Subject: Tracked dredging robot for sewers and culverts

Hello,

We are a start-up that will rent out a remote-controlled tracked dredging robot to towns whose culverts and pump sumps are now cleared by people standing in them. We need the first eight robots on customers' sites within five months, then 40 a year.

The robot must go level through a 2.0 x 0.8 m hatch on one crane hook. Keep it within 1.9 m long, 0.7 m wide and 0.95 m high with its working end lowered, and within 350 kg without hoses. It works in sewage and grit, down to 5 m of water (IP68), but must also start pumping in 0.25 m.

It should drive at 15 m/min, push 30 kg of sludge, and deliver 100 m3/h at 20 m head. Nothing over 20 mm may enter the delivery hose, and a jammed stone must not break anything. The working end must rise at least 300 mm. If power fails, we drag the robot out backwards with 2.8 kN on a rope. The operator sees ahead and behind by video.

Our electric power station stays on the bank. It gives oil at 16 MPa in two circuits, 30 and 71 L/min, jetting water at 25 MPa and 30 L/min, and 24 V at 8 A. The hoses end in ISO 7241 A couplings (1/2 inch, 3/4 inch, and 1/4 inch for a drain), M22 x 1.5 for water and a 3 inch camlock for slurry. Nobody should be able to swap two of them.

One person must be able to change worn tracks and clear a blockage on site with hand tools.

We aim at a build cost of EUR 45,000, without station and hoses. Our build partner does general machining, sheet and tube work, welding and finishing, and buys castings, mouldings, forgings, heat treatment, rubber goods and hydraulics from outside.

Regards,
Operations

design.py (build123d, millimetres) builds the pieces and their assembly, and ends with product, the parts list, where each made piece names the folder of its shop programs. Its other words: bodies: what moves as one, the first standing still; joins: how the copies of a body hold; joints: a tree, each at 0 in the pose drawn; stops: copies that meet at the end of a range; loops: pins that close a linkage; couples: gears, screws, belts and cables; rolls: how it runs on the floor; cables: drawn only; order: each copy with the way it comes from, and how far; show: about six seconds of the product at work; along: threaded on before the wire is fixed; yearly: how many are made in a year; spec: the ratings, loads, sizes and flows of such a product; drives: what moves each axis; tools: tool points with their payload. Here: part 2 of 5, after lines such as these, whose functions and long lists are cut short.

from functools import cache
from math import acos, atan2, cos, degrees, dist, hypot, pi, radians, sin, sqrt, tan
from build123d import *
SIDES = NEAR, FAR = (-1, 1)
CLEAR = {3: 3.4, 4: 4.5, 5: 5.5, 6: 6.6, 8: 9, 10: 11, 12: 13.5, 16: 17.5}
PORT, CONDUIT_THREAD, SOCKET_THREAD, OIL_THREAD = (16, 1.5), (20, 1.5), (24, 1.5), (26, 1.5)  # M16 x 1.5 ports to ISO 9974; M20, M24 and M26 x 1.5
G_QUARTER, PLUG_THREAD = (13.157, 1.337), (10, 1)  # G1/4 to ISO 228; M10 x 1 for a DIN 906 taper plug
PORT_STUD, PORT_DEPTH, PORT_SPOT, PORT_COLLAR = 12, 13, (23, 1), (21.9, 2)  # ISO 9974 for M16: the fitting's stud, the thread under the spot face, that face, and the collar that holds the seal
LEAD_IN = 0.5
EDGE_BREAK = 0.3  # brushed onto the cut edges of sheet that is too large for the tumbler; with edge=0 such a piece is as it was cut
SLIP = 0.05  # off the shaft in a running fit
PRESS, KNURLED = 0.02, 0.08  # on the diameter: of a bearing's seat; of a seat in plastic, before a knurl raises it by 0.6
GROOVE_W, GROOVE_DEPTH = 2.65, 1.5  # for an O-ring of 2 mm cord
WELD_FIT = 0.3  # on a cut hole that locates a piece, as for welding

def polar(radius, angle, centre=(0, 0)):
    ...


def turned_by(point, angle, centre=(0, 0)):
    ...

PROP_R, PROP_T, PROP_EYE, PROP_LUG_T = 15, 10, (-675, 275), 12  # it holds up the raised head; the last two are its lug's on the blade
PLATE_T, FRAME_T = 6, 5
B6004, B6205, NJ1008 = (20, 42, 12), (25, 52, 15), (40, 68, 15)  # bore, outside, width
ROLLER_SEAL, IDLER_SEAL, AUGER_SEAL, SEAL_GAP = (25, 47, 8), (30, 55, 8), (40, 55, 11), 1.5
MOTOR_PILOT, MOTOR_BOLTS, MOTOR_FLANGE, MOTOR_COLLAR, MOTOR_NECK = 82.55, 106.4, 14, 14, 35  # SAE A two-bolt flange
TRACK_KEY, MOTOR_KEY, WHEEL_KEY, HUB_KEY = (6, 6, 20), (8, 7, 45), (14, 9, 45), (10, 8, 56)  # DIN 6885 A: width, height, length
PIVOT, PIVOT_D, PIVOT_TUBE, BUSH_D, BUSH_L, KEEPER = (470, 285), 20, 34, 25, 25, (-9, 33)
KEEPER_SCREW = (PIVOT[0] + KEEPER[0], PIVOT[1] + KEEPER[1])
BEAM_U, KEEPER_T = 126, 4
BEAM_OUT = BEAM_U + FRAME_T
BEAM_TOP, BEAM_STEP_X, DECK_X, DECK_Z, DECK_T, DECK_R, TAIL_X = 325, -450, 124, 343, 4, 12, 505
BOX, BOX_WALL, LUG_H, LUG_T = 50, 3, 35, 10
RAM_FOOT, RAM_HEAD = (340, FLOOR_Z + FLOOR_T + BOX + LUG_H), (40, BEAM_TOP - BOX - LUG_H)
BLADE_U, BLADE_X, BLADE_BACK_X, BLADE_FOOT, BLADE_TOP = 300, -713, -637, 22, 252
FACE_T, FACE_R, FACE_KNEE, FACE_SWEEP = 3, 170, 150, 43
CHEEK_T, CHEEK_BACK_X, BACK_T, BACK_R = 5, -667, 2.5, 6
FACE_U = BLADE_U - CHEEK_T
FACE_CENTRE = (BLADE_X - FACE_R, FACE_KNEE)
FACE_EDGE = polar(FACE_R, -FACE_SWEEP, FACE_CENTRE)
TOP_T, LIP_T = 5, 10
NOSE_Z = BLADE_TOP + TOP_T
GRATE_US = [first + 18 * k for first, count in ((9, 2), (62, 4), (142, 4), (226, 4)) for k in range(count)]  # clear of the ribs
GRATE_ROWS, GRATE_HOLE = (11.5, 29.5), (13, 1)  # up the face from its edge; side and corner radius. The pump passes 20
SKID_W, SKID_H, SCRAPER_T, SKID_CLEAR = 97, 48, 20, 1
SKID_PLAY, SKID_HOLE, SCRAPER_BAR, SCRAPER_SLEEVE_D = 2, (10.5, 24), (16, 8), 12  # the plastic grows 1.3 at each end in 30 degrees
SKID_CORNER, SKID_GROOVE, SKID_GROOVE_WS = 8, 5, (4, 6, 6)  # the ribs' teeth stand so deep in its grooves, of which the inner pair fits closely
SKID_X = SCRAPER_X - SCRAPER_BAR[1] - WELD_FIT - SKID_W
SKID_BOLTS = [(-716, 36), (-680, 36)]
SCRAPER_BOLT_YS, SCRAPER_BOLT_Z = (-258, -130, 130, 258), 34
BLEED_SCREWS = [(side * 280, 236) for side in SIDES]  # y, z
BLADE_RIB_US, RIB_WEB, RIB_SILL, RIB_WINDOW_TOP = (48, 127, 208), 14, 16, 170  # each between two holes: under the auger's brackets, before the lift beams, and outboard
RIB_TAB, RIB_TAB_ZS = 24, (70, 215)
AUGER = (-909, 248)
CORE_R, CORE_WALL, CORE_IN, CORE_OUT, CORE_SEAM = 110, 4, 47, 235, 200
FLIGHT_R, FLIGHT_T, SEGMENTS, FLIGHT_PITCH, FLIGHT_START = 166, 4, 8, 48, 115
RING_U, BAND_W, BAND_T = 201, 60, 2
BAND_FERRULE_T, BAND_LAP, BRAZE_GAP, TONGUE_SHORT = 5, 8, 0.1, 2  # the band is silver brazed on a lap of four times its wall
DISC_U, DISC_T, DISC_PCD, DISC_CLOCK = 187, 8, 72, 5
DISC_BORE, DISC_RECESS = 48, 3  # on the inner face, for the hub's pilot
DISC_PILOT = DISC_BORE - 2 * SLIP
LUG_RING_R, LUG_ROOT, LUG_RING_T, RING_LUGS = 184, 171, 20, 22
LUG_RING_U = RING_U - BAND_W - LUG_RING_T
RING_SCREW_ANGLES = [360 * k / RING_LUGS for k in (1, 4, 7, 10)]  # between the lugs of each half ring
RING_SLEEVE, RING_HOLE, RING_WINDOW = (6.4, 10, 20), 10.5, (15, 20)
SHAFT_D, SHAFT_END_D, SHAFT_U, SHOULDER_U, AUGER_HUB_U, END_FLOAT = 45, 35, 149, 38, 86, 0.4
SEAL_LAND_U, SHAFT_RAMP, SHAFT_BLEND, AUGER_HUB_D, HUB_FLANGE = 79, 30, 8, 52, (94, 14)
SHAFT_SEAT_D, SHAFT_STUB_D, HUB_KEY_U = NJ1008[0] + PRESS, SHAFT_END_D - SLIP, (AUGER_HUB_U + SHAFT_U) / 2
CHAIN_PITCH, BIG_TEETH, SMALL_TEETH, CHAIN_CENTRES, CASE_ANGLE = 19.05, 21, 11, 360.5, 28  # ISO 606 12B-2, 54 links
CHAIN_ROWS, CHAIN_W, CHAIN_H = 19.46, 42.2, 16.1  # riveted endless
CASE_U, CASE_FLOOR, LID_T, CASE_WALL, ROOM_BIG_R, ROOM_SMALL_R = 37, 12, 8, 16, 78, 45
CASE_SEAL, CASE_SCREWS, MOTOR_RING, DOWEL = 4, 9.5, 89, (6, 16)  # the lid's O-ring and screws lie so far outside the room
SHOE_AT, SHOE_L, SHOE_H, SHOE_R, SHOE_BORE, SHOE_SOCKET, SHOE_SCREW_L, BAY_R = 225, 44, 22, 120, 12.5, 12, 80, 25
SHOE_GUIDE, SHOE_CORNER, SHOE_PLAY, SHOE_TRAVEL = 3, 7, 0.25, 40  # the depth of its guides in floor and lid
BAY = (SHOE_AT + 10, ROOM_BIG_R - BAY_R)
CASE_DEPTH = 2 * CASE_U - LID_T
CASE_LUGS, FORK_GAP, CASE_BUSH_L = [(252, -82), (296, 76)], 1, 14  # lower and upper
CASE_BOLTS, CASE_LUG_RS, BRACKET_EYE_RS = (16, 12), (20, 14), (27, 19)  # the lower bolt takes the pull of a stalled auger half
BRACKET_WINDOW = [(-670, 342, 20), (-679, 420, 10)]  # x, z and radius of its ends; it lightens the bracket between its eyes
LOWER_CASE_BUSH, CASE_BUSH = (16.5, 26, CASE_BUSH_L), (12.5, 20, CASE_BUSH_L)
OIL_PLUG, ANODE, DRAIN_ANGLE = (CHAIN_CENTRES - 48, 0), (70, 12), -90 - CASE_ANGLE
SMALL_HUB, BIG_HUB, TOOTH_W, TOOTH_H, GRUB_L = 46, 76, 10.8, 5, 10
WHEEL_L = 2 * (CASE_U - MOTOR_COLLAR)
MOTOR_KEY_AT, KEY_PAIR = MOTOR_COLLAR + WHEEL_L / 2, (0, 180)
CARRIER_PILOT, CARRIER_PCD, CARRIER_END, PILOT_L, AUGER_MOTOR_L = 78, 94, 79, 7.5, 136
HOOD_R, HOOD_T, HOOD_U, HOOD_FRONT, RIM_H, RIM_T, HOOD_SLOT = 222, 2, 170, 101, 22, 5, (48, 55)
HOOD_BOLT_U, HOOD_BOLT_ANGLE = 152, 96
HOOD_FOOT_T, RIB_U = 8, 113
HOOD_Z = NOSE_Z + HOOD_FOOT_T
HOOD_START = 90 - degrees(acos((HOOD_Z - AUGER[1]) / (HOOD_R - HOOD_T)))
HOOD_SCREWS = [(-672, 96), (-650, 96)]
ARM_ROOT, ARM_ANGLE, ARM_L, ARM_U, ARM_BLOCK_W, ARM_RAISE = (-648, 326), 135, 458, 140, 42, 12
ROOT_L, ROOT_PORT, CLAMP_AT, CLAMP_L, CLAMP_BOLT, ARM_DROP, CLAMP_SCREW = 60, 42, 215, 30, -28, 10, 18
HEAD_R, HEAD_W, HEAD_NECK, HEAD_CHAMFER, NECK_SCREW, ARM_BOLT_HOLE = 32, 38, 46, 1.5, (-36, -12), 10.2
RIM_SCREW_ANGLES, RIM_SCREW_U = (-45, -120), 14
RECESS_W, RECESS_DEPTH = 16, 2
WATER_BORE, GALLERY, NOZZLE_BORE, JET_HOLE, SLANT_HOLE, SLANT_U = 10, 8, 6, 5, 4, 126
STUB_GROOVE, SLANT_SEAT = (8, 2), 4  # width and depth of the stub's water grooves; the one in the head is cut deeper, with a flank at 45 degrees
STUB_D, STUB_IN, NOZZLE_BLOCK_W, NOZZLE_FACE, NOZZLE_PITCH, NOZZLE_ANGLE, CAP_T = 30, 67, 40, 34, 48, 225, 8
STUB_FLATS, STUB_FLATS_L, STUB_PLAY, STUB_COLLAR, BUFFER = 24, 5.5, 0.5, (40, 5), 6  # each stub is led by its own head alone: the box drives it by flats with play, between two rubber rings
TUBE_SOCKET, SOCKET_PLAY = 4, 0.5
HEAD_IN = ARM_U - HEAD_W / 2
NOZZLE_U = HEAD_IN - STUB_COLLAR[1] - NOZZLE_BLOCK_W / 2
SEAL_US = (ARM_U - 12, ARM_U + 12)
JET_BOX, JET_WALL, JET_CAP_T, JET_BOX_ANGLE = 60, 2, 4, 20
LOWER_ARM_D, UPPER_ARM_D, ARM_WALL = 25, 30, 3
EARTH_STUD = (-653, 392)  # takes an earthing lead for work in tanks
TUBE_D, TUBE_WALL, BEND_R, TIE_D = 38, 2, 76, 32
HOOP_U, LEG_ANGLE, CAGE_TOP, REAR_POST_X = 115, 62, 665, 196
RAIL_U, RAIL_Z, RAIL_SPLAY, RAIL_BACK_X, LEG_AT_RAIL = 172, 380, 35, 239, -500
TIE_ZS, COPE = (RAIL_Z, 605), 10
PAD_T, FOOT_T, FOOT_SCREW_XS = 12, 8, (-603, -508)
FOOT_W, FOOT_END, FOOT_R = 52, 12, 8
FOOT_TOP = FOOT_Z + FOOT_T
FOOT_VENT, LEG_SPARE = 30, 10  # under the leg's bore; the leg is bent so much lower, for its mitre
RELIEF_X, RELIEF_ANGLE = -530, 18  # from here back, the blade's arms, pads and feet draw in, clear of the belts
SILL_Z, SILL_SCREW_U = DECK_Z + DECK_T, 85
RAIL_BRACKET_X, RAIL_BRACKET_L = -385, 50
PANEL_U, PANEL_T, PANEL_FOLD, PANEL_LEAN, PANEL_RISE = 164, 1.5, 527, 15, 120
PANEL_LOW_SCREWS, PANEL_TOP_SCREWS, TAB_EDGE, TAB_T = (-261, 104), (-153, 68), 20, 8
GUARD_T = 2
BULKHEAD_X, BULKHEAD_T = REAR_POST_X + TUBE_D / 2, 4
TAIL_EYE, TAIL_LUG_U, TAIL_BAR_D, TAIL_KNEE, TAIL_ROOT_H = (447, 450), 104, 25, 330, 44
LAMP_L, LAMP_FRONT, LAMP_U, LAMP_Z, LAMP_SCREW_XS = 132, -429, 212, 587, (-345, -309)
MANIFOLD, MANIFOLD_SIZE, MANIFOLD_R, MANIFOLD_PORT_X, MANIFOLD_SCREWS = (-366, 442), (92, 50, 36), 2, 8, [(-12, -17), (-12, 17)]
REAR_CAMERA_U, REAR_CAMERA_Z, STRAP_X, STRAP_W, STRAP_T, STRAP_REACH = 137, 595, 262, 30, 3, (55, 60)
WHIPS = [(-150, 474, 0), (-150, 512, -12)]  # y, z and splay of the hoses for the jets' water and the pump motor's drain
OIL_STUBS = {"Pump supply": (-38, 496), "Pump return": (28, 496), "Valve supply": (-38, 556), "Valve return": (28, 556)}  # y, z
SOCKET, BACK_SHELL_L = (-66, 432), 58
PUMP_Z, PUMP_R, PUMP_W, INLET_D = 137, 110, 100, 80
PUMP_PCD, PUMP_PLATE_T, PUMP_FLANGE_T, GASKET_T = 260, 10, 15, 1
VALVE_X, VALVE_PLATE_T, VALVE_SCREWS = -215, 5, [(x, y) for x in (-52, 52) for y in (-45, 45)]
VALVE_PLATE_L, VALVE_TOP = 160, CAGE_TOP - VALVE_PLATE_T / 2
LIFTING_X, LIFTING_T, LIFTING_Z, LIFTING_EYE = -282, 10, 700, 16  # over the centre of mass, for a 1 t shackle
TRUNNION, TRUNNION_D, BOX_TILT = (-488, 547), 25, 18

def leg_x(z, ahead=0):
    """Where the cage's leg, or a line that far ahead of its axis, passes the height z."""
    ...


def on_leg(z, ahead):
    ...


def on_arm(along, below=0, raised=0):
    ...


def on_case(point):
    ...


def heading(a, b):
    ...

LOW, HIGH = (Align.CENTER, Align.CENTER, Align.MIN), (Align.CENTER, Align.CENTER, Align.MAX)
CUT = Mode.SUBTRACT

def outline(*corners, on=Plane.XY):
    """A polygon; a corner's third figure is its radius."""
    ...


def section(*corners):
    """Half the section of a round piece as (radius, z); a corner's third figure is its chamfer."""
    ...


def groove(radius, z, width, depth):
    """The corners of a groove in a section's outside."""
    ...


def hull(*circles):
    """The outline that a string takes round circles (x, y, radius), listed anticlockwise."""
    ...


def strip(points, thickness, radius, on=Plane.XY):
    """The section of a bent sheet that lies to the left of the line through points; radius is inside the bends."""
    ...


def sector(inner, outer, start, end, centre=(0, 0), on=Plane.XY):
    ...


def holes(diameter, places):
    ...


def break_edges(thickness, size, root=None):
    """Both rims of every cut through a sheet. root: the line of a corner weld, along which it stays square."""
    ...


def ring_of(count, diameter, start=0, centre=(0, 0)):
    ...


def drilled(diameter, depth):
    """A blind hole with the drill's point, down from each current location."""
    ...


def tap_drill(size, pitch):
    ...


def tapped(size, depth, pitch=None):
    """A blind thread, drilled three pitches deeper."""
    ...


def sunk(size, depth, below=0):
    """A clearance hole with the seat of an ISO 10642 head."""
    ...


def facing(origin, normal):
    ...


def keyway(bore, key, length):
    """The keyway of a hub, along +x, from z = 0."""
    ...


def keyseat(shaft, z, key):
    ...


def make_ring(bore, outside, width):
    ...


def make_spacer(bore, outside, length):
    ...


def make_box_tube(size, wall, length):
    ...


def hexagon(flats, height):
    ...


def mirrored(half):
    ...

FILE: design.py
# Lift frame and blade
def make_lift_beam(edge=EDGE_BREAK):
    with BuildPart() as part:
        with BuildSketch():
            add(outline((BLADE_BACK_X, 110), (-600, 110, 10), (-480, 175, 30), (-320, 175, 20), (-285, 215, 20), (330, 215, 20), (360, 225, 20), (TAIL_X, 225, 15), (TAIL_X, DECK_Z, DECK_R),
                        (DECK_X, DECK_Z), (DECK_X - 44, BEAM_TOP, 6), (BEAM_STEP_X, BEAM_TOP, 3), (BEAM_STEP_X, BLADE_TOP), (BLADE_BACK_X, BLADE_TOP)))
            with Locations(RAM_HEAD):
                Circle(38)
            holes(28, [RAM_HEAD])  # the way for the cylinder's upper pin and its screw
            holes(PIVOT_D + 0.2, [PIVOT])
            holes(CLEAR[8], [KEEPER_SCREW])
            with Locations([(x, 265) for x in (-220, -70, 150, 300)]):
                RectangleRounded(130, 44, 18, mode=CUT)
            with Locations((-370, 245)):
                RectangleRounded(100, 84, 18, mode=CUT)
        extrude(amount=FRAME_T)
        break_edges(FRAME_T, edge)
    return part.part


def make_deck(edge=EDGE_BREAK):
    with BuildPart() as part:
        extrude(strip([(DECK_X, DECK_Z), (TAIL_X, DECK_Z), (TAIL_X, DECK_Z - 42)], DECK_T, DECK_R), BEAM_OUT, both=True)
        with Locations([facing((REAR_POST_X, DECK_Z, side * SILL_SCREW_U), (0, 1, 0)) for side in SIDES]):
            Cylinder(CLEAR[8] / 2, 4 * DECK_T, mode=CUT)
        break_edges(DECK_T, edge)
    return part.part


def make_lift_cross_tube():
    return make_box_tube(BOX, BOX_WALL, 2 * BEAM_U)


def make_blade_face(edge=EDGE_BREAK):
    """The front of the suction box: face, cheeks, top and back are welded tight from outside, and the skid is its floor."""
    def across(angle, y):
        return Plane(origin=(*polar(FACE_R, -angle, FACE_CENTRE), y), x_dir=(*polar(1, 90 - angle), 0), z_dir=(*polar(1, -angle), 0))

    with BuildPart() as part:
        with BuildSketch():
            add(sector(FACE_R, FACE_R + FACE_T, -FACE_SWEEP, 0, FACE_CENTRE))
            with Locations((BLADE_X, FACE_KNEE)):
                Rectangle(FACE_T, BLADE_TOP - FACE_KNEE, align=(Align.MIN, Align.MIN))
        extrude(amount=FACE_U, both=True)
        with BuildSketch(*[across(FACE_SWEEP - degrees(row / FACE_R), side * u) for row in GRATE_ROWS for side in SIDES for u in GRATE_US]):
            RectangleRounded(GRATE_HOLE[0], GRATE_HOLE[0], GRATE_HOLE[1])
        extrude(amount=2 * FACE_T, both=True, mode=CUT)
        break_edges(FACE_T, edge, Axis((*FACE_EDGE, 0), (0, 0, 1)))
    return part.part


def make_blade_cheek():
    with BuildPart() as part:
        with BuildSketch():
            with BuildLine():
                CenterArc(FACE_CENTRE, FACE_R, -FACE_SWEEP, FACE_SWEEP)
                toe = FACE_EDGE[0] - LIP_T
                Polyline((BLADE_X, FACE_KNEE), (BLADE_X, BLADE_TOP), (CHEEK_BACK_X, BLADE_TOP), (CHEEK_BACK_X, BLADE_FOOT), (toe, BLADE_FOOT), (toe, FACE_EDGE[1]), FACE_EDGE)
            make_face()
            holes(10, SKID_BOLTS)
        extrude(amount=CHEEK_T)
    return part.part


def make_blade_lip(edge=EDGE_BREAK):
    with BuildPart() as part:
        with BuildSketch():
            Rectangle(2 * FACE_U, FACE_EDGE[1] - BLADE_FOOT, align=(Align.CENTER, Align.MIN))
        extrude(amount=LIP_T)
        break_edges(LIP_T, edge, Axis((0, FACE_EDGE[1] - BLADE_FOOT, LIP_T), (1, 0, 0)))
    return part.part


def make_blade_back(edge=EDGE_BREAK):
    with BuildPart() as part:
        corners = [(CHEEK_BACK_X, -BLADE_U), (BLADE_BACK_X, -BLADE_U), (BLADE_BACK_X, BLADE_U), (CHEEK_BACK_X, BLADE_U)]
        extrude(strip(corners, BACK_T, BACK_R, on=Plane.XY.offset(BLADE_FOOT)), BLADE_TOP - BLADE_FOOT)
        with BuildSketch(Plane.YZ.offset(BLADE_BACK_X)):
            holes_at = [(y, SCRAPER_BOLT_Z) for y in SCRAPER_BOLT_YS]
            with Locations(*holes_at):
                Circle(CLEAR[8] / 2)
            with Locations(*BLEED_SCREWS):
                Circle(CLEAR[6] / 2)
            with Locations((0, PUMP_Z)):
                Circle(INLET_D / 2 + 3)
            with Locations([(side * (u + FACE_T / 2), z) for side in SIDES for u in BLADE_RIB_US for z in RIB_TAB_ZS]):  # the ribs' tabs are plug welded here and dressed flush
                Rectangle(FACE_T + WELD_FIT, RIB_TAB + WELD_FIT)
        extrude(amount=-BACK_T, mode=CUT)
        break_edges(BACK_T, edge)
    return part.part


def make_blade_top(edge=EDGE_BREAK):
    wide, narrow = HOOP_U + FOOT_W / 2, BEAM_OUT + 2
    half = [(BLADE_X, BLADE_U), (BLADE_BACK_X, BLADE_U, BACK_R + BACK_T), (BLADE_BACK_X, wide, 10), (RELIEF_X, wide), (RELIEF_X + (wide - narrow) / tan(radians(RELIEF_ANGLE)), narrow),
            (BEAM_STEP_X - 0.5, narrow), (BEAM_STEP_X - 0.5, 88), (-615, 88, 24)]
    with BuildPart() as part:
        with BuildSketch():
            add(outline(*half, *[(x, -y, *r) for x, y, *r in half[::-1]]))
            holes(CLEAR[8], [(x, side * u) for x, u in HOOD_SCREWS for side in SIDES])
        extrude(amount=TOP_T)
        break_edges(TOP_T, edge)
    return part.part


def make_blade_rib():
    """Props lip and face against the back, just over the skid. The sludge passes through its window, the air through the cut corner."""
    inside, back = FACE_R + FACE_T, BLADE_BACK_X - BACK_T
    corner = polar(inside, -FACE_SWEEP, FACE_CENTRE)
    *_, crest, toe, _ = [(x, z + 2 * WELD_FIT) for x, z in skid_section()]
    with BuildPart() as part:
        with BuildSketch():
            with BuildLine():
                CenterArc(FACE_CENTRE, inside, -FACE_SWEEP, FACE_SWEEP)
                Polyline((BLADE_X + FACE_T, FACE_KNEE), (BLADE_X + FACE_T, BLADE_TOP), (back - 12, BLADE_TOP), (back, BLADE_TOP - 12), (back, crest[1]), crest, toe, (FACE_EDGE[0], toe[1]),
                         (FACE_EDGE[0], corner[1]), corner)
            make_face()
            with Locations((crest[0] + RIB_TAB, crest[1])):
                Rectangle(RIB_TAB, 2 * SKID_GROOVE)
            with Locations([(back, z) for z in RIB_TAB_ZS]):
                Rectangle(2 * BACK_T, RIB_TAB)
            front, sill = BLADE_X + FACE_T + RIB_WEB, crest[1] + RIB_SILL
            add(outline((front - 20, sill, 8), (back - RIB_WEB, sill, 10), (back - RIB_WEB, RIB_WINDOW_TOP, 20), (front, RIB_WINDOW_TOP, 20), (front, 120, 100)), mode=CUT)
        extrude(amount=FACE_T)
    return part.part


def pump_flange(screw):
    """A ring with four arms, whose screws stand clear of the pump's casing."""
    with BuildSketch() as sketch:
        Circle(INLET_D / 2 + 24)
        with PolarLocations(0, 4, 45):
            add(hull((0, 0, 32), (PUMP_PCD / 2, 0, 15)))
        Circle(INLET_D / 2, mode=CUT)
        holes(screw, ring_of(4, PUMP_PCD, 45))
    return sketch.sketch


def make_pump_plate():
    with BuildPart() as part:
        extrude(pump_flange(10), PUMP_PLATE_T)
    return part.part


def make_pump_gasket():
    with BuildPart() as part:
        extrude(pump_flange(CLEAR[10]), GASKET_T)
    return part.part


def skid_section():
    """Its front lies under the lip, and is rebated behind the holes."""
    back, top, toe = SKID_X + SKID_W, SKID_CLEAR + SKID_H, FACE_EDGE[0] + 21
    return [(SKID_X, SKID_CLEAR), (back, SKID_CLEAR), (back, top), (toe + 20, top), (toe, BLADE_FOOT), (SKID_X, BLADE_FOOT)]


def skid_grooves():
    """Place and width of each."""
    return [(side * (u + FACE_T / 2), width) for side in SIDES for u, width in zip(BLADE_RIB_US, SKID_GROOVE_WS)]


def make_skid():
    """Comes off to wash out the suction box. Its bolts are tight in the cheeks and only pin it; the inner ribs keep it in the middle, from where it is free to grow."""
    end = FACE_U - SKID_PLAY
    with BuildPart() as part:
        extrude(outline(*skid_section()), end, both=True)
        fillet(part.edges().filter_by(Axis.Y).group_by(Axis.X)[0], SKID_CORNER)
        with Locations([facing((*at, side * end), (0, 0, side)) for at in SKID_BOLTS for side in SIDES]):
            drilled(*SKID_HOLE)
        for at, width in skid_grooves():
            with Locations((SKID_X + SKID_W, SKID_CLEAR + SKID_H, at)):
                Box(2 * SKID_W, 2 * SKID_GROOVE, width, mode=CUT)
    return part.part


def make_scraper():
    with BuildPart() as part:
        with BuildSketch():
            with Locations((0, SKID_CLEAR + 2)):
                Rectangle(2 * FACE_U - 12, SKID_H - 2, align=(Align.CENTER, Align.MIN))
            holes(SCRAPER_SLEEVE_D, [(y, SCRAPER_BOLT_Z) for y in SCRAPER_BOLT_YS])
        extrude(amount=SCRAPER_T)
    return part.part


def make_scraper_bar():
    """Its bolts draw it against sleeves in the rubber."""
    with BuildPart() as part:
        with BuildSketch():
            Rectangle(2 * FACE_U - 12, SCRAPER_BAR[0])
            holes(8, [(y, 0) for y in SCRAPER_BOLT_YS])
        extrude(amount=SCRAPER_BAR[1])
    return part.part


def make_prop_lug():
    """Tapped for the prop's bolt; it stands 1 proud of the blade's side."""
    x, z = PROP_EYE
    with BuildPart() as part:
        with BuildSketch():
            add(hull((x - 20, NOSE_Z, 0), (x + 20, NOSE_Z, 0), (x, z, 14)))
            holes(12, [PROP_EYE])
        extrude(amount=PROP_LUG_T)
    return part.part


def make_foot(thickness, screw):
    """A plate under a front leg."""
    front, back = FOOT_SCREW_XS[0] - FOOT_END, FOOT_SCREW_XS[1] + FOOT_END
    half = [(front, FOOT_W / 2, FOOT_R), (RELIEF_X, FOOT_W / 2), (back, FOOT_W / 2 - (back - RELIEF_X) * tan(radians(RELIEF_ANGLE)), FOOT_R)]
    with BuildPart() as part:
        with BuildSketch():
            add(outline(*half, *[(x, -y, *r) for x, y, *r in half[::-1]]))
            holes(screw, [(x, 0) for x in FOOT_SCREW_XS])
            holes(FOOT_VENT, [(leg_x(FOOT_TOP), 0)])
        extrude(amount=thickness)
    return part.part


def make_foot_pad():
    return make_foot(PAD_T, 8)


def make_cage_foot():
    return make_foot(FOOT_T, CLEAR[8])


# Auger
def make_auger_core():
    with BuildPart() as part:
        extrude(sector(CORE_R - CORE_WALL, CORE_R, 0.05, 359.95), CORE_OUT - CORE_IN)
        with Locations([facing((0, 0, LUG_RING_U + LUG_RING_T / 2 - CORE_IN), (*polar(1, angle + half), 0)) for half in (0, 180) for angle in RING_SCREW_ANGLES]):
            Cylinder(CLEAR[6] / 2, CORE_R + 1, align=LOW, mode=CUT)
    return part.part


def make_auger_disc():
    with BuildPart() as part:
        with BuildSketch():
            Circle(CORE_R - CORE_WALL - WELD_FIT / 2)
            Circle(CLEAR[10] / 2, mode=CUT)
            holes(CLEAR[12], ring_of(6, DISC_PCD))
        extrude(amount=DISC_T)
        Cylinder(DISC_BORE / 2, DISC_RECESS, align=LOW, mode=CUT)
    return part.part


def make_flight_segment():
    half = 180 / SEGMENTS - 0.3
    with BuildPart() as part:
        extrude(sector(CORE_R + WELD_FIT / 2, FLIGHT_R, -half, half), FLIGHT_T)
    return part.part


def make_band_ferrule():
    """Welded behind the rim of the end ring. It centres the band and is its lap; its tongue is the strap under the band's seam."""
    seat = FLIGHT_R - BAND_T - BRAZE_GAP
    lap = degrees(BAND_LAP / seat)
    with BuildPart() as part:
        extrude(sector(seat - BAND_FERRULE_T, seat, 0.1, 359.9), -BAND_LAP)
        extrude(sector(seat - BAND_FERRULE_T, seat, 180 - lap, 180 + lap), TONGUE_SHORT - BAND_W)
    return part.part


def make_auger_band(edge=EDGE_BREAK):
    """Too thin to weld in brass: it is drawn tight round its ferrule, and silver brazed to that all round and along its seam."""
    with BuildPart() as part:
        extrude(sector(FLIGHT_R - BAND_T, FLIGHT_R, 0.1, 359.9), BAND_W)
        break_edges(BAND_T, edge)
    return part.part


def make_lug_ring():
    """One half: it drops onto the core between band and flight, behind what the flight moves. The rubber gives way to a stone; its screws lie deep in it, on sleeves."""
    corner = LUG_ROOT / cos(pi / RING_LUGS)
    with BuildPart() as part:
        with BuildSketch():
            RegularPolygon(corner, RING_LUGS, rotation=180 / RING_LUGS)
            with PolarLocations(0, RING_LUGS, 180 / RING_LUGS):
                add(outline((LUG_ROOT - 2, -16), (LUG_RING_R, -9, 2), (LUG_RING_R, 9, 2), (LUG_ROOT - 2, 16)))
            Circle(CORE_R, mode=CUT)
            with Locations((0, WELD_FIT)):
                Rectangle(3 * LUG_RING_R, 2 * LUG_RING_R, align=(Align.CENTER, Align.MAX), mode=CUT)
            with Locations([Rot(0, 0, angle) * Pos(CORE_R + RING_SLEEVE[2], 0) for angle in RING_SCREW_ANGLES]):  # the washers go in from the side
                RectangleRounded(*RING_WINDOW, 1, align=(Align.MIN, Align.CENTER), mode=CUT)
        extrude(amount=LUG_RING_T)
        with Locations([facing((0, 0, LUG_RING_T / 2), (*polar(1, angle), 0)) for angle in RING_SCREW_ANGLES]):
            Cylinder(RING_HOLE / 2, LUG_RING_R, align=LOW, mode=CUT)
    return part.part


def make_auger_hub():
    """The centre screw draws its inner collar against the shaft's end."""
    seat, floor, bore, wall = DISC_U - AUGER_HUB_U, SHAFT_U - AUGER_HUB_U, SHAFT_END_D / 2, AUGER_HUB_D / 2
    top, rim, back, collar = seat + DISC_RECESS - 0.2, HUB_FLANGE[0] / 2, seat - HUB_FLANGE[1], bore - 3.5
    with BuildPart() as part:
        revolve(section((bore, 0, LEAD_IN), (wall, 0, 1), (wall, back), (rim, back, LEAD_IN), (rim, seat, LEAD_IN), (DISC_PILOT / 2, seat), (DISC_PILOT / 2, top, LEAD_IN),
                        (bore + 2, top), (bore + 2, floor + 6), (collar, floor + 6), (collar, floor), (bore, floor)), Axis.Z)
        with Locations([Rot(0, 0, turn) for turn in KEY_PAIR]):
            keyway(SHAFT_END_D, HUB_KEY, top)
        with Locations([(*at, seat) for at in ring_of(6, DISC_PCD)]):
            Cylinder(6, HUB_FLANGE[1], align=HIGH, mode=CUT)
    return part.part


def make_centre_cap():
    with BuildPart() as part:
        revolve(section((CLEAR[10] / 2, 0), (19.5, 0, LEAD_IN), (19.5, 6, 2), (CLEAR[10] / 2, 6)), Axis.Z)
    return part.part


def make_auger_shaft(stock=0):
    """Hardened and tempered to 30 HRC, for a stone that stalls the auger: 450 N m and 11 kN on one half. stock: what is left for grinding."""
    seat, end = SHAFT_SEAT_D / 2 + stock, SHAFT_STUB_D / 2 + stock
    neck = SEAL_LAND_U + (seat - end) / tan(radians(SHAFT_RAMP))
    half = [(SHAFT_D / 2, SHOULDER_U, LEAD_IN), (seat, SHOULDER_U), (seat, SEAL_LAND_U), (end, neck), (end, SHAFT_U, 1 + stock), (0, SHAFT_U)]
    with BuildPart() as part:
        revolve(section(*mirrored(half)), Axis.Z)
        fillet([edge for edge in part.edges().filter_by(GeomType.CIRCLE) if abs(abs(edge.arc_center.Z) - neck) < 0.01], SHAFT_BLEND)
        for turn in KEY_PAIR:
            extrude(Rot(0, 0, turn) * keyseat(SHAFT_D, 0, WHEEL_KEY), WHEEL_KEY[1], mode=CUT)
            for side in SIDES:
                extrude(Rot(0, 0, turn) * keyseat(SHAFT_END_D, side * HUB_KEY_U, HUB_KEY), HUB_KEY[1], mode=CUT)
        with Locations([facing((0, 0, side * SHAFT_U), (0, 0, side)) for side in SIDES]):
            tapped(10, 18)
    return part.part


def make_wheel_spacer():
    return make_spacer(SHAFT_D + 0.1, SHAFT_D + 6, SHOULDER_U - WHEEL_L / 2 - 0.1)


def make_bearing_carrier():
    """Slips over its bearing, which is already on the shaft; the two carriers leave the shaft its end float."""
    seat, end = SHOULDER_U + NJ1008[2] + END_FLOAT / 2 - CASE_U, CARRIER_END - CASE_U
    bore, gland, pilot, rim = (NJ1008[1] + PRESS) / 2, (AUGER_SEAL[1] - PRESS) / 2, CARRIER_PILOT / 2 - 0.02, CARRIER_PCD / 2 + 8
    with BuildPart() as part:
        revolve(section((bore, -PILOT_L, LEAD_IN), (pilot, -PILOT_L, LEAD_IN), *groove(pilot, -PILOT_L / 2, GROOVE_W, GROOVE_DEPTH), (pilot, 0), (rim, 0, LEAD_IN), (rim, 8, LEAD_IN), (39, 8), (39, end, 1),
                        (gland, end, 1), (gland, seat), (bore, seat)), Axis.Z)
        with Locations([(*at, 8) for at in ring_of(4, CARRIER_PCD, 45)]):
            Cylinder(CLEAR[6] / 2, 8, align=HIGH, mode=CUT)
    return part.part


def chain_room(beyond=0):
    """The room of the chain with the bay of its tensioner, or the line that runs so far outside it."""
    big, bay = (0, 0, ROOM_BIG_R + beyond), (*BAY, BAY_R + beyond)
    with BuildSketch() as sketch:
        add(hull(big, (CHAIN_CENTRES, 0, ROOM_SMALL_R + beyond)))
        add(hull(big, bay))
        fillet(sketch.vertices().sort_by_distance((bay[0] + bay[2], bay[1] + beyond))[0], 40 - beyond)
    return sketch.sketch


def case_outline():
    (low, high), (low_r, high_r) = CASE_LUGS, CASE_LUG_RS
    with BuildSketch() as sketch:
        add(hull((0, 0, ROOM_BIG_R + CASE_WALL), (CHAIN_CENTRES, -MOTOR_BOLTS / 2, 13), (CHAIN_CENTRES, 0, ROOM_SMALL_R + CASE_WALL), (CHAIN_CENTRES, MOTOR_BOLTS / 2, 13),
                 (*high, high_r), (*BAY, BAY_R + CASE_WALL)))
        add(hull((*low, low_r), (low[0], low[1] / 2, 2 * low_r)))
        fillet([sketch.vertices().sort_by_distance((low[0] + side * 22, low[1] + 8))[0] for side in SIDES], 12)
        for bolt, at in zip(CASE_BOLTS, CASE_LUGS):
            holes(CLEAR[bolt], [at])
    return sketch.sketch


def lid_holes():
    """Evenly along the wall: fourteen screws, and the two dowels that line up the lid's bore with the case's."""
    run = chain_room(CASE_SCREWS).face().outer_wire()
    start = run.param_at_point((-ROOM_BIG_R - CASE_SCREWS, 0, 0))
    spots = [tuple(run @ ((start + k / 28) % 1))[:2] for k in range(28)]
    return spots[1::2], [spots[4], spots[24]]


DRAIN_SEAT = facing((*polar(ROOM_BIG_R + CASE_WALL, DRAIN_ANGLE), CASE_U), (*polar(1, DRAIN_ANGLE), 0))

def make_chain_case():
    screws, dowels = lid_holes()
    with BuildPart() as part:
        extrude(case_outline(), CASE_DEPTH)
        extrude(Pos(0, 0, CASE_FLOOR) * chain_room(), CASE_DEPTH, mode=CUT)
        extrude(Pos(0, 0, CASE_FLOOR) * shoe_guide(), -SHOE_GUIDE, mode=CUT)
        with BuildSketch(Plane.XY.offset(CASE_DEPTH)):
            add(chain_room(CASE_SEAL + GROOVE_W / 2))
            add(chain_room(CASE_SEAL - GROOVE_W / 2), mode=CUT)
        extrude(amount=-GROOVE_DEPTH, mode=CUT)
        with BuildSketch():
            Circle(CARRIER_PILOT / 2)
            with Locations((CHAIN_CENTRES, 0)):
                Circle(MOTOR_PILOT / 2)
            with Locations(*ring_of(4, CARRIER_PCD, 45)):
                Circle(3)
        extrude(amount=CASE_FLOOR, mode=CUT)
        Cone(CARRIER_PILOT / 2 + 1, CARRIER_PILOT / 2, 1, align=LOW, mode=CUT)
        with Locations((CHAIN_CENTRES, 0)):
            add(make_ring(MOTOR_RING - GROOVE_W, MOTOR_RING + GROOVE_W, GROOVE_DEPTH), mode=CUT)
        with Locations([facing((*at, 0), (0, 0, -1)) for at in ring_of(2, MOTOR_BOLTS, 90, (CHAIN_CENTRES, 0))]):
            tapped(12, 20)
        with Locations([(*at, CASE_DEPTH) for at in screws]):
            tapped(5, 14)
        with Locations([(*at, CASE_DEPTH) for at in dowels]):
            drilled(DOWEL[0] - PRESS, DOWEL[1] - LID_T + 2)
        with Locations(facing((SHOE_AT, ROOM_BIG_R + CASE_WALL, CASE_U), (0, 1, 0))):
            Cylinder(6, CASE_WALL, align=HIGH, mode=CUT)
        with Locations(DRAIN_SEAT):
            Cylinder(PLUG_THREAD[0] / 2, CASE_WALL + 2, align=HIGH, mode=CUT)
    return part.part


def make_case_lid():
    screws, dowels = lid_holes()
    with BuildPart() as part:
        with BuildSketch():
            add(case_outline())
            Circle(CARRIER_PILOT / 2, mode=CUT)
            holes(6, ring_of(4, CARRIER_PCD, 45))
            holes(DOWEL[0] + PRESS, dowels)
            holes(PORT[0], [OIL_PLUG])
            holes(8, [(CHAIN_CENTRES, 0)])
        extrude(amount=LID_T)
        extrude(shoe_guide(), SHOE_GUIDE, mode=CUT)
        with Locations((0, 0, LID_T)):
            Cone(CARRIER_PILOT / 2, CARRIER_PILOT / 2 + 1, 1, align=HIGH, mode=CUT)
        with Locations([(*at, LID_T) for at in screws]):
            sunk(5, LID_T)
    return part.part


def make_anode():
    diameter, height = ANODE
    with BuildPart() as part:
        revolve(section((CLEAR[8] / 2, 0), (diameter / 2, 0), (diameter / 2, height, 4), (8, height), (8, height / 2), (CLEAR[8] / 2, height / 2)), Axis.Z)
    return part.part


def make_case_bush():
    """The far one is welded into its bracket; the near one slides in its own until the bolt clamps the case."""
    return make_spacer(*CASE_BUSH)


def make_lower_case_bush():
    """Welded on the far side and sliding on the near side, like the upper pair."""
    return make_spacer(*LOWER_CASE_BUSH)


def make_oil_plug():
    with BuildPart() as part:
        revolve(section((0, -LID_T), (PORT[0] / 2, -LID_T, LEAD_IN), (PORT[0] / 2, 0), (11, 0), (11, 5, 1), (0, 5)), Axis.Z)
        with BuildSketch(Plane.XY.offset(5)):
            RegularPolygon(4, 6, major_radius=False)
        extrude(amount=-6, mode=CUT)
    return part.part


def make_case_bracket():
    (low, high), (low_r, high_r) = map(on_case, CASE_LUGS), BRACKET_EYE_RS
    with BuildPart() as part:
        with BuildSketch():
            add(hull((BLADE_X + 1, NOSE_Z, 0), (low[0] + low_r + 1, NOSE_Z, 0), (*low, low_r), (*high, high_r)))
            add(hull(*BRACKET_WINDOW), mode=CUT)
            holes(LOWER_CASE_BUSH[1] + 0.2, [low])
            holes(CASE_BUSH[1] + 0.2, [high])
        extrude(amount=PLATE_T)
    return part.part


def pitch_radius(teeth):
    return CHAIN_PITCH / 2 / sin(pi / teeth)


def make_chain_wheel(teeth, bore, hub, key, keys=(0,), set_screw=False):
    """About the chain's middle plane."""
    with BuildPart() as part:
        with BuildSketch(*[Plane.XY.offset(side * CHAIN_ROWS / 2) for side in SIDES]):
            Circle(pitch_radius(teeth) + TOOTH_H)
            holes(13.6, ring_of(teeth, 2 * pitch_radius(teeth)))
        extrude(amount=TOOTH_W / 2, both=True)
        Cylinder(hub / 2, WHEEL_L)
        Cylinder(bore / 2, WHEEL_L, mode=CUT)
        with Locations([Pos(0, 0, -WHEEL_L / 2) * Rot(0, 0, turn) for turn in keys]):
            keyway(bore, key, WHEEL_L)
        if set_screw:
            with Locations(facing((0, 0, 0), (0, 1, 0))):
                Cylinder(3, hub, align=LOW, mode=CUT)
    return part.part


def make_chain():
    def loop(beyond):
        return hull((0, 0, pitch_radius(BIG_TEETH) + beyond), (CHAIN_CENTRES, 0, pitch_radius(SMALL_TEETH) + beyond))

    with BuildPart() as part:
        extrude(loop(CHAIN_H / 2), CHAIN_W / 2, both=True)
        extrude(loop(-CHAIN_H / 2), CHAIN_W / 2, both=True, mode=CUT)
        for side in SIDES:
            extrude(Pos(0, 0, side * CHAIN_ROWS / 2) * loop(TOOTH_H), TOOTH_W / 2 + 0.3, both=True, mode=CUT)
    return part.part


def shoe_height():
    """Where the shoe's back lies in the case when its sole touches the upper strand, which is the slack one at work."""
    slope = (pitch_radius(BIG_TEETH) - pitch_radius(SMALL_TEETH)) / CHAIN_CENTRES
    return (pitch_radius(BIG_TEETH) + CHAIN_H / 2 + SHOE_R - slope * SHOE_AT) / sqrt(1 - slope ** 2) - SHOE_R + SHOE_H


def shoe_guide():
    with BuildSketch() as sketch:
        with Locations((SHOE_AT, shoe_height() + SHOE_PLAY)):
            RectangleRounded(SHOE_L + 2 * SHOE_PLAY, SHOE_H + SHOE_TRAVEL, SHOE_CORNER, align=(Align.CENTER, Align.MAX))
    return sketch.sketch


def make_chain_shoe():
    """Its ends run in guides in floor and lid, so that it can only move along its screw; that is turned in from outside, and takes up 1% of wear."""
    with BuildPart() as part:
        with BuildSketch() as sketch:
            with Locations((0, SHOE_R - SHOE_H)):
                Circle(SHOE_R)
            Rectangle(SHOE_L, 2 * SHOE_H, align=(Align.CENTER, Align.MAX), mode=Mode.INTERSECT)
            fillet(sketch.vertices(), SHOE_CORNER)
        extrude(amount=(CASE_DEPTH - CASE_FLOOR) / 2 + SHOE_GUIDE - 2 * SHOE_PLAY, both=True)
        with Locations(facing((0, 0, (LID_T - CASE_FLOOR) / 2), (0, 1, 0))):
            Cylinder(SHOE_BORE / 2, SHOE_SOCKET, align=HIGH, mode=CUT)
    return part.part


# Hood and jets
def make_hood():
    with BuildPart() as part:
        extrude(sector(HOOD_R - HOOD_T, HOOD_R, HOOD_START, HOOD_FRONT), HOOD_U, both=True)
        extrude(sector(HOOD_R - 10, HOOD_R + 10, 0, HOOD_SLOT[1]), HOOD_SLOT[0], both=True, mode=CUT)
        with Locations([facing((0, 0, side * HOOD_BOLT_U), (*polar(1, HOOD_BOLT_ANGLE), 0)) for side in SIDES]):
            Cylinder(CLEAR[8] / 2, HOOD_R + 1, align=LOW, mode=CUT)
    return part.part


def make_hood_rim():
    with BuildPart() as part:
        with BuildSketch():
            add(sector(HOOD_R - RIM_H, HOOD_R, 0, HOOD_FRONT))
            Rectangle(3 * HOOD_R, 2 * (HOOD_Z - AUGER[1]), mode=CUT)
        extrude(amount=RIM_T)
    return part.part


def make_hood_lip(edge=EDGE_BREAK):
    with BuildPart() as part:
        with BuildSketch():
            Rectangle(2 * (HOOD_U + RIM_T), RIM_H, align=(Align.CENTER, Align.MAX))
        extrude(amount=HOOD_T)
        break_edges(HOOD_T, edge)
    return part.part


def make_hood_foot():
    with BuildPart() as part:
        with BuildSketch():
            add(outline((BLADE_X + 3, 82, 3), (BLADE_BACK_X + 19, 82, 3), (BLADE_BACK_X + 19, 136, 3), (-674, 136, 6), (-674, HOOD_U + RIM_T + 4, 3), (BLADE_X + 3, HOOD_U + RIM_T + 4, 3)))
            holes(CLEAR[8], HOOD_SCREWS)
        extrude(amount=HOOD_FOOT_T)
    return part.part


def make_hood_rib():
    low, high = on_arm(CLAMP_AT, CLAMP_BOLT), on_arm(CLAMP_AT, CLAMP_BOLT, ARM_RAISE)
    with BuildPart() as part:
        with BuildSketch():
            add(outline((-720, HOOD_Z), (BLADE_BACK_X + 17, HOOD_Z), (-622, 340, 30), (-655, 405), (-700, 458, 200), (high[0] + 8, high[1] - 28), high, low, polar(HOOD_R + 30, 66, AUGER), polar(HOOD_R - 20, 70, AUGER)))
            add(hull((*low, 17), (*high, 17)))
            with Locations(EARTH_STUD):
                Circle(17)
            with Locations(AUGER):
                Circle(HOOD_R, mode=CUT)
            with BuildLine(mode=Mode.PRIVATE) as lines:
                swing = RadiusArc(low, high, dist(low, ARM_ROOT))
                window = CenterArc(AUGER, HOOD_R + 42, 39, 14)
            SlotArc(swing, CLEAR[10], mode=CUT)
            SlotArc(window, 14, mode=CUT)
            holes(ARM_BOLT_HOLE, [ARM_ROOT])
            holes(CLEAR[8], [EARTH_STUD])
            holes(34, [on_arm(ROOT_PORT, 0, ARM_RAISE / 2)])
        extrude(amount=PLATE_T)
    return part.part


def tube_socket(tube):
    """Locates a tube for its fillet weld, down from each current location."""
    Cylinder((tube + SOCKET_PLAY) / 2, TUBE_SOCKET, align=HIGH, mode=CUT)


def make_arm_root():
    with BuildPart() as part:
        with BuildSketch():
            add(outline((-20, -20, 19.9), (ROOT_L, -20, 2), (ROOT_L, 20, 2), (-20, 20, 19.9)))
            Circle(ARM_BOLT_HOLE / 2, mode=CUT)
        extrude(amount=ARM_BLOCK_W / 2, both=True)
        with Locations((ROOT_PORT, 0, ARM_BLOCK_W / 2)):
            tapped(PORT[0], PORT_DEPTH, PORT[1])
            drilled(WATER_BORE, ARM_BLOCK_W / 2 + 6)
        with Locations(facing((ROOT_L, 0, 0), (1, 0, 0))):
            tube_socket(LOWER_ARM_D)
            drilled(GALLERY, ROOT_L - ROOT_PORT)
    return part.part


def make_lower_arm_tube():
    return make_ring(LOWER_ARM_D - 2 * ARM_WALL, LOWER_ARM_D, CLAMP_AT - CLAMP_L / 2 - ROOT_L + 2 * TUBE_SOCKET)


def make_upper_arm_tube():
    return make_ring(UPPER_ARM_D - 2 * ARM_WALL, UPPER_ARM_D, ARM_L - HEAD_NECK - CLAMP_AT - CLAMP_L / 2 + 2 * TUBE_SOCKET)


def make_arm_clamp():
    """One block, welded into the tube so that the water runs through it: its small screw only blanks a hole"""
    half = CLAMP_L / 2
    with BuildPart() as part:
        with BuildSketch():
            add(outline((-half, CLAMP_BOLT - half, 14.9), (half, CLAMP_BOLT - half, 14.9), (half, 29, 2), (-half, 29, 2)))
            holes(ARM_BOLT_HOLE, [(0, CLAMP_BOLT)])
        extrude(amount=ARM_BLOCK_W / 2, both=True)
        with Locations(facing((0, 4, 0), (1, 0, 0))):
            Cylinder(GALLERY / 2, CLAMP_L, mode=CUT)
        for side, at, tube in ((-1, 0, LOWER_ARM_D), (1, ARM_DROP, UPPER_ARM_D)):
            with Locations(facing((side * half, at, 0), (side, 0, 0))):
                tube_socket(tube)
        with Locations([facing((0, CLAMP_SCREW, side * ARM_BLOCK_W / 2), (0, 0, side)) for side in SIDES]):
            tapped(6, 10)
    return part.part


def rim_seats():
    return [facing((*polar(HEAD_R, angle), side * RIM_SCREW_U), (*polar(1, angle), 0)) for angle in RIM_SCREW_ANGLES for side in SIDES]


def make_arm_head():
    """Bored after welding. The water hole ends in a shallow recess, whose ramps lead the outer O-ring past it untouched. The screws in neck and rim only blank holes"""
    bore = STUB_D / 2
    with BuildPart() as part:
        with BuildSketch() as sketch:
            Circle(HEAD_R)
            Rectangle(HEAD_NECK, 40, align=(Align.MAX, Align.CENTER))
            fillet([v for v in sketch.vertices() if -HEAD_NECK + 1 < v.X < 0], 9)
        extrude(amount=HEAD_W / 2, both=True)
        chamfer(part.edges().filter_by(Plane.XY), HEAD_CHAMFER)
        half = [(0, -HEAD_W / 2), (bore + 1, -HEAD_W / 2), (bore, 1 - HEAD_W / 2), (bore, -RECESS_W / 2)]
        revolve(section(*half, (bore + RECESS_DEPTH, 0), *[(r, -z) for r, z in half[::-1]]), Axis.Z, mode=CUT)
        with Locations(facing((-HEAD_NECK, 0, 0), (-1, 0, 0))):
            tube_socket(UPPER_ARM_D)
            Cylinder(WATER_BORE / 2, HEAD_NECK, align=HIGH, mode=CUT)
        with Locations([facing((*NECK_SCREW, side * HEAD_W / 2), (0, 0, side)) for side in SIDES]):
            tapped(6, 10)
        with Locations(rim_seats()):
            tapped(3, 7)
    return part.part


def make_jet_stub():
    """Water passes from the arm's head through two slanted holes and the bore to the nozzle block; the clamp screw's hole stays dry.
    The slanted holes start square on their groove's conical flank. z counts from the middle of the robot."""
    r, end, collar, back = (STUB_D - SLIP) / 2, ARM_U + HEAD_W / 2 - 0.5, STUB_COLLAR[0] / 2, HEAD_IN - STUB_COLLAR[1]
    inner_seal, outer_seal = (groove(r, u, GROOVE_W, 1.6) for u in SEAL_US)
    flank = SLANT_U + STUB_D / 2 - SLANT_SEAT
    inlet = [(r, flank), (r - SLANT_SEAT, flank + SLANT_SEAT), (r - SLANT_SEAT, flank + STUB_GROOVE[0]), (r, flank + STUB_GROOVE[0])]
    with BuildPart() as part:
        revolve(section((0, STUB_IN), (r, STUB_IN, LEAD_IN), *groove(r, NOZZLE_U, *STUB_GROOVE), (r, back), (collar, back), (collar, HEAD_IN), (r, HEAD_IN),
                        *inner_seal, *inlet, *outer_seal, (r, end, 1), (0, end)), Axis.Z)
        with Locations([(0, side * STUB_FLATS, STUB_IN) for side in SIDES]):
            Box(STUB_D, STUB_FLATS, STUB_FLATS_L, align=LOW, mode=CUT)
        with Locations((0, 0, end)):
            tapped(12, 15)
        with Locations(facing((0, 0, STUB_IN), (0, 0, -1))):
            tapped(PLUG_THREAD[0], 10, PLUG_THREAD[1])
            drilled(tap_drill(*PLUG_THREAD), SLANT_U + 3 - STUB_IN)
        with Locations(facing((0, 0, NOZZLE_U), (1, 0, 0))):
            Cylinder(JET_HOLE / 2, STUB_D, mode=CUT)
        with Locations([facing((0, 0, SLANT_U), (side, 0, 1)) for side in SIDES]):
            Cylinder(SLANT_HOLE / 2, STUB_D, align=LOW, mode=CUT)
    return part.part


def make_gallery_plug():
    with BuildPart() as part:
        revolve(section((0, -8), (PLUG_THREAD[0] / 2, -8, LEAD_IN), (PLUG_THREAD[0] / 2, 0), (0, 0)), Axis.Z)
        with BuildSketch():
            RegularPolygon(2.5, 6, major_radius=False)
        extrude(amount=-4, mode=CUT)
    return part.part


def make_block_plug():
    with BuildPart() as part:
        revolve(section((0, -8), (PLUG_THREAD[0] / 2, -8, LEAD_IN), (PLUG_THREAD[0] / 2, 0), (7, 0), (7, 3, LEAD_IN), (0, 3)), Axis.Z)
        with Locations((0, 0, 3)):
            add(hexagon(10, 6))
    return part.part


def make_head_cap():
    with BuildPart() as part:
        revolve(section((0, 0), (20, 0), (20, CAP_T, LEAD_IN), (0, CAP_T)), Axis.Z)
        with Locations((0, 0, CAP_T)):
            sunk(12, CAP_T)
    return part.part


def make_nozzle_block():
    """Brazed on its stub, against the collar."""
    end = NOZZLE_PITCH + 20
    with BuildPart() as part:
        with BuildSketch():
            add(hull((0, 0, HEAD_R - 2), (NOZZLE_FACE - 3, -14, 3), (NOZZLE_FACE - 3, end - 3, 3), (-9, end - 3, 3)))
            Circle(STUB_D / 2, mode=CUT)
        extrude(amount=NOZZLE_BLOCK_W / 2, both=True)
        with Locations([facing((NOZZLE_FACE, y, 0), (1, 0, 0)) for y in (0, NOZZLE_PITCH)]):
            tapped(G_QUARTER[0], 11, G_QUARTER[1])
            drilled(NOZZLE_BORE, NOZZLE_FACE)
        with Locations(facing((0, end, 0), (0, 1, 0))):
            tapped(PLUG_THREAD[0], 10, PLUG_THREAD[1])
            drilled(tap_drill(*PLUG_THREAD), end)
    return part.part


def make_nozzle_stem(flats, length):
    with BuildPart() as part:
        add(hexagon(flats, length))
        Cylinder(G_QUARTER[0] / 2, 10, align=HIGH)
        Cylinder(2.5, 3 * length, mode=CUT)
    return part.part


def make_nozzle_shell(start, waist, length, diameter, tip, facets=0):
    end = start + length
    with BuildPart() as part:
        revolve(section((2.5, start), (diameter / 2, start, 2), (diameter / 2, start + waist), (tip / 2, end, 3), (tip / 2 - 7, end), (2.5, end - 12)), Axis.Z)
        if facets:
            with BuildPart(mode=Mode.INTERSECT):
                for z, across in ((start, diameter), (start + waist, diameter), (end, tip)):
                    with BuildSketch(Plane.XY.offset(z)):
                        RegularPolygon(across / 2 - 0.2, facets)
                loft(ruled=True)
    return part.part


def make_jet_box():
    return make_box_tube(JET_BOX, JET_WALL, 2 * STUB_IN)


def make_jet_cap():
    with BuildSketch() as socket:
        Circle((STUB_D + STUB_PLAY) / 2)
        Rectangle(2 * STUB_D, STUB_FLATS + STUB_PLAY, NOZZLE_ANGLE - JET_BOX_ANGLE, mode=Mode.INTERSECT)
    with BuildPart() as part:
        with BuildSketch():
            RectangleRounded(JET_BOX, JET_BOX, 4)
            add(socket.sketch, mode=CUT)
        extrude(amount=JET_CAP_T)
    return part.part


def port_stud():
    """The end of a fitting that seals on z = 0."""
    Cylinder(PORT[0] / 2, PORT_STUD, align=HIGH)
    Cylinder(PORT_COLLAR[0] / 2, PORT_COLLAR[1], align=LOW)


def make_union():
    """A straight hose fitting."""
    with BuildPart() as part:
        port_stud()
        with Locations((0, 0, PORT_COLLAR[1])):
            add(hexagon(22, 7))
        Cylinder(9, 24, align=LOW)
        Cylinder(5, 100, mode=CUT)
    return part.part


def make_elbow_fitting():
    with BuildPart() as part:
        port_stud()
        with Locations((0, 0, PORT_COLLAR[1])):
            add(hexagon(22, 5))
        with Locations((0, 0, 14)):
            Box(18, 18, 16)
        with Locations(Plane.YZ.location * Pos(0, 14, 0)):
            Cylinder(7.5, 44, align=LOW)
            with Locations((0, 0, 16)):
                add(hexagon(17, 12))
            Cylinder(4, 44, align=LOW, mode=CUT)
        with Locations((0, 0, 14)):
            Cylinder(4, 14 + PORT_STUD, align=HIGH, mode=CUT)
    return part.part


# Cage
def hoop_path():
    return [on_leg(FOOT_TOP - LEG_SPARE, 0), on_leg(CAGE_TOP, 0), (REAR_POST_X, CAGE_TOP), (REAR_POST_X, SILL_Z + FOOT_T)]


def rail_path():
    start = polar(COPE, RAIL_SPLAY, (LEG_AT_RAIL, HOOP_U))
    half = [start, (LEG_AT_RAIL + (RAIL_U - HOOP_U) / tan(radians(RAIL_SPLAY)), RAIL_U), (RAIL_BACK_X, RAIL_U)]
    return [(x, -y) for x, y in half] + half[::-1]


def bent_tube(corners, radius, diameter, wall):
    with BuildPart() as part:
        with BuildLine() as path:
            FilletPolyline(*corners, radius=radius)
        with BuildSketch(Plane(origin=corners[0], z_dir=(*polar(1, heading(*corners[:2])), 0))):
            Circle(diameter / 2)
            Circle(diameter / 2 - wall, mode=CUT)
        sweep(path=path.line)
    return part.part


def make_cage_hoop():
    """Its leg is mitred to stand flat on the foot, and is welded to it all round."""
    with BuildPart() as part:
        add(bent_tube(hoop_path(), BEND_R, TUBE_D, TUBE_WALL))
        split(bisect_by=Plane.ZX.offset(FOOT_TOP), keep=Keep.TOP)
    return part.part


LEG_WAY = (cos(radians(LEG_ANGLE)), 0, sin(radians(LEG_ANGLE)))


def make_cage_rail():
    with BuildPart() as part:
        add(bent_tube(rail_path(), BEND_R, TUBE_D, TUBE_WALL))
        with Locations([facing((LEG_AT_RAIL, side * HOOP_U, 0), LEG_WAY) for side in SIDES]):
            Cylinder(TUBE_D / 2, 2 * TUBE_D, mode=CUT)
    return part.part


def make_cage_tie():
    with BuildPart() as part:
        with Locations((0, 0, COPE - HOOP_U)):
            add(make_ring(TIE_D - 2 * TUBE_WALL, TIE_D, 2 * (HOOP_U - COPE)))
        with Locations([facing((0, 0, side * HOOP_U), (1, 0, 0)) for side in SIDES]):
            Cylinder(TUBE_D / 2, 2 * TUBE_D, mode=CUT)
    return part.part


def make_rear_sill():
    with BuildPart() as part:
        with BuildSketch():
            RectangleRounded(TUBE_D + 10, 2 * (HOOP_U + TUBE_D / 2 + 5), 8)
            holes(CLEAR[8], [(0, side * SILL_SCREW_U) for side in SIDES])
            holes(8, [(0, side * HOOP_U) for side in SIDES])
        extrude(amount=FOOT_T)
    return part.part


def make_rail_bracket():
    with BuildPart() as part:
        height = RAIL_Z - TUBE_D / 2 - BEAM_TOP
        extrude(strip([(RAIL_U + 10, height), (BEAM_U + 1, height), (BEAM_U + 1, 0)], DECK_T, 5), RAIL_BRACKET_L / 2, both=True)
    return part.part


def make_guard():
    length, width = (TIE_ZS[1] - TIE_ZS[0]) / sin(radians(LEG_ANGLE)) - TIE_D, 2 * HOOP_U - TUBE_D
    with BuildPart() as part:
        with BuildSketch():
            Rectangle(length, width, align=(Align.MIN, Align.CENTER))
            with Locations((70, 0)):
                with GridLocations(13, 16, 6, 11):
                    Circle(3.5, mode=CUT)
        extrude(amount=GUARD_T)
    return part.part


def make_box_lug():
    with BuildPart() as part:
        with BuildSketch():
            add(hull((*on_leg(468, TUBE_D / 2), 0), (*on_leg(530, TUBE_D / 2), 0), (*TRUNNION, 24)))
            holes(CLEAR[10], [TRUNNION])
        extrude(amount=PLATE_T)
    return part.part


def make_lamp_bracket():
    back, bottom = MANIFOLD[0] + MANIFOLD_SIZE[0] / 2 - 8, MANIFOLD[1] - MANIFOLD_SIZE[1] / 2
    with BuildPart() as part:
        with BuildSketch():
            add(outline(on_leg(520, -TUBE_D / 2), (-402, 470, 10), (-402, bottom, 4), (back, bottom, 4), (back, 530, 20), (LAMP_SCREW_XS[1] + 16, 565, 20), (LAMP_SCREW_XS[1] + 16, 608, 8), on_leg(608, -TUBE_D / 2)))
            holes(CLEAR[8], [(x, LAMP_Z) for x in LAMP_SCREW_XS])
            holes(6, [(MANIFOLD[0] + x, MANIFOLD[1] + z) for x, z in MANIFOLD_SCREWS])
        extrude(amount=PLATE_T)
    return part.part


PANEL_Z = RAIL_Z + TUBE_D / 2 + 1
LOW_TAB_Z = RAIL_Z + sqrt((TUBE_D / 2) ** 2 - (RAIL_U - PANEL_U) ** 2)
RAIL_OFF_PANEL, RAIL_UP_PANEL = turned_by((HOOP_U - PANEL_U, CAGE_TOP - PANEL_FOLD), -PANEL_LEAN)
TOP_TAB_RISE = RAIL_UP_PANEL - sqrt((TUBE_D / 2) ** 2 - (RAIL_OFF_PANEL + TAB_T) ** 2)


def panel_plane(side, upper):
    """The inner face of a side panel's lower or upper part, from the fold: x as in the robot, z outward."""
    lean = radians(PANEL_LEAN * upper)
    return Plane(origin=(0, side * PANEL_U, PANEL_FOLD), x_dir=(1, 0, 0), z_dir=(0, side * cos(lean), sin(lean)))


def make_near_panel(edge=EDGE_BREAK):
    top = polar(PANEL_RISE, 90 - PANEL_LEAN, (-PANEL_U, PANEL_FOLD))
    bottom, lower, upper = PANEL_Z - PANEL_FOLD, panel_plane(NEAR, False), panel_plane(NEAR, True)
    with BuildPart() as part:
        extrude(strip([(-PANEL_U, PANEL_Z), (-PANEL_U, PANEL_FOLD), top], PANEL_T, 3, on=Plane.YZ), 300, both=True)
        with BuildPart(mode=Mode.INTERSECT):
            extrude(outline((-296, bottom, 14), (125, bottom, 4), (108, -3), (108, 2), (-236, 2), (-236, -3), on=lower), 10, both=True)
            extrude(outline((-236, -1), (108, -1), (108, 3), (84, PANEL_RISE, 6), (-174, PANEL_RISE, 6), (-236, 3), on=upper), 10, both=True)
        with BuildSketch(lower):
            with Locations([(x, LOW_TAB_Z + TAB_EDGE - PANEL_FOLD) for x in PANEL_LOW_SCREWS]):
                Circle(CLEAR[8] / 2)
            with Locations([(-233 + 17 * k, -72) for k in range(3)]):
                SlotOverall(37, 7, rotation=67)
        extrude(amount=PANEL_T, mode=CUT)
        with BuildSketch(upper):
            with Locations([(x, TOP_TAB_RISE - TAB_EDGE) for x in PANEL_TOP_SCREWS]):
                Circle(CLEAR[8] / 2)
        extrude(amount=PANEL_T, mode=CUT)
        break_edges(PANEL_T, edge)
    return part.part


def make_far_panel(edge=EDGE_BREAK):
    return mirror(make_near_panel(edge), Plane.XZ)


def make_panel_tab():
    with BuildPart() as part:
        with BuildSketch():
            add(outline((-13, -TAB_EDGE), (13, -TAB_EDGE), (13, 12, 8), (-13, 12, 8)))
            Circle(4, mode=CUT)
        extrude(amount=TAB_T)
    return part.part


def make_valve_plate():
    with BuildPart() as part:
        with BuildSketch():
            Rectangle(VALVE_PLATE_L, 2 * HOOP_U - TUBE_D)
            holes(CLEAR[8], VALVE_SCREWS)
            RectangleRounded(76, 140, 20, mode=CUT)
        extrude(amount=VALVE_PLATE_T)
    return part.part


def make_lifting_lug():
    """Drawn in the robot's y and z; it stands on the valve plate and rests on both hoops."""
    foot, end, shoulder = VALVE_TOP + VALVE_PLATE_T, HOOP_U - 7, CAGE_TOP + TUBE_D / 2 + 3
    with BuildPart() as part:
        with BuildSketch():
            add(hull((-end, foot, 0), (end, foot, 0), (end, shoulder, 0), (0, LIFTING_Z, 20), (-end, shoulder, 0)))
            holes(TUBE_D, [(side * HOOP_U, CAGE_TOP) for side in SIDES])
            holes(LIFTING_EYE, [(0, LIFTING_Z)])
        extrude(amount=LIFTING_T)
    return part.part


def make_cowl():
    """Follows the hoops from the upper tie to the valve plate."""
    start = polar(TIE_D / 2, LEG_ANGLE, on_leg(TIE_ZS[1], 0))
    with BuildPart() as part:
        extrude(strip([start, on_leg(CAGE_TOP, 0), (VALVE_X - VALVE_PLATE_L / 2, CAGE_TOP)], GUARD_T, BEND_R), HOOP_U - TUBE_D / 2, both=True)
    return part.part


def make_bulkhead(edge=EDGE_BREAK):
    """Drawn in the robot's y and z. Its legs stand on the sill, between the rail's bends, and take the tail lugs' pull there."""
    bottom, post, ear = RAIL_Z + TUBE_D / 2, HOOP_U + TUBE_D / 2, REAR_CAMERA_Z + STRAP_REACH[1] + 8
    leg = [(TAIL_LUG_U - 50, bottom, 10), (TAIL_LUG_U - 34, SILL_Z + FOOT_T), (TAIL_LUG_U, SILL_Z + FOOT_T), (TAIL_LUG_U, bottom, 3)]
    with BuildPart() as part:
        with BuildSketch():
            add(outline((-168, bottom, 4), *[(-y, *rest) for y, *rest in leg[::-1]], *leg, (168, bottom, 4), (168, 420, 10), (post, 450, 10), (post, 584, 10), (-82, 584, 10), (-82, ear, 4), (-post, ear, 4), (-post, 530, 4), (-168, 530, 10)))
            holes(PORT[0] + WELD_FIT, [(y, z) for y, z, _ in WHIPS])
            holes(OIL_THREAD[0] + WELD_FIT, OIL_STUBS.values())
            holes(SOCKET_THREAD[0] + WELD_FIT, [SOCKET])
            with Locations((28, 440)):
                RectangleRounded(126, 48, 16, mode=CUT)
        extrude(amount=BULKHEAD_T)
        break_edges(BULKHEAD_T, edge)
    return part.part
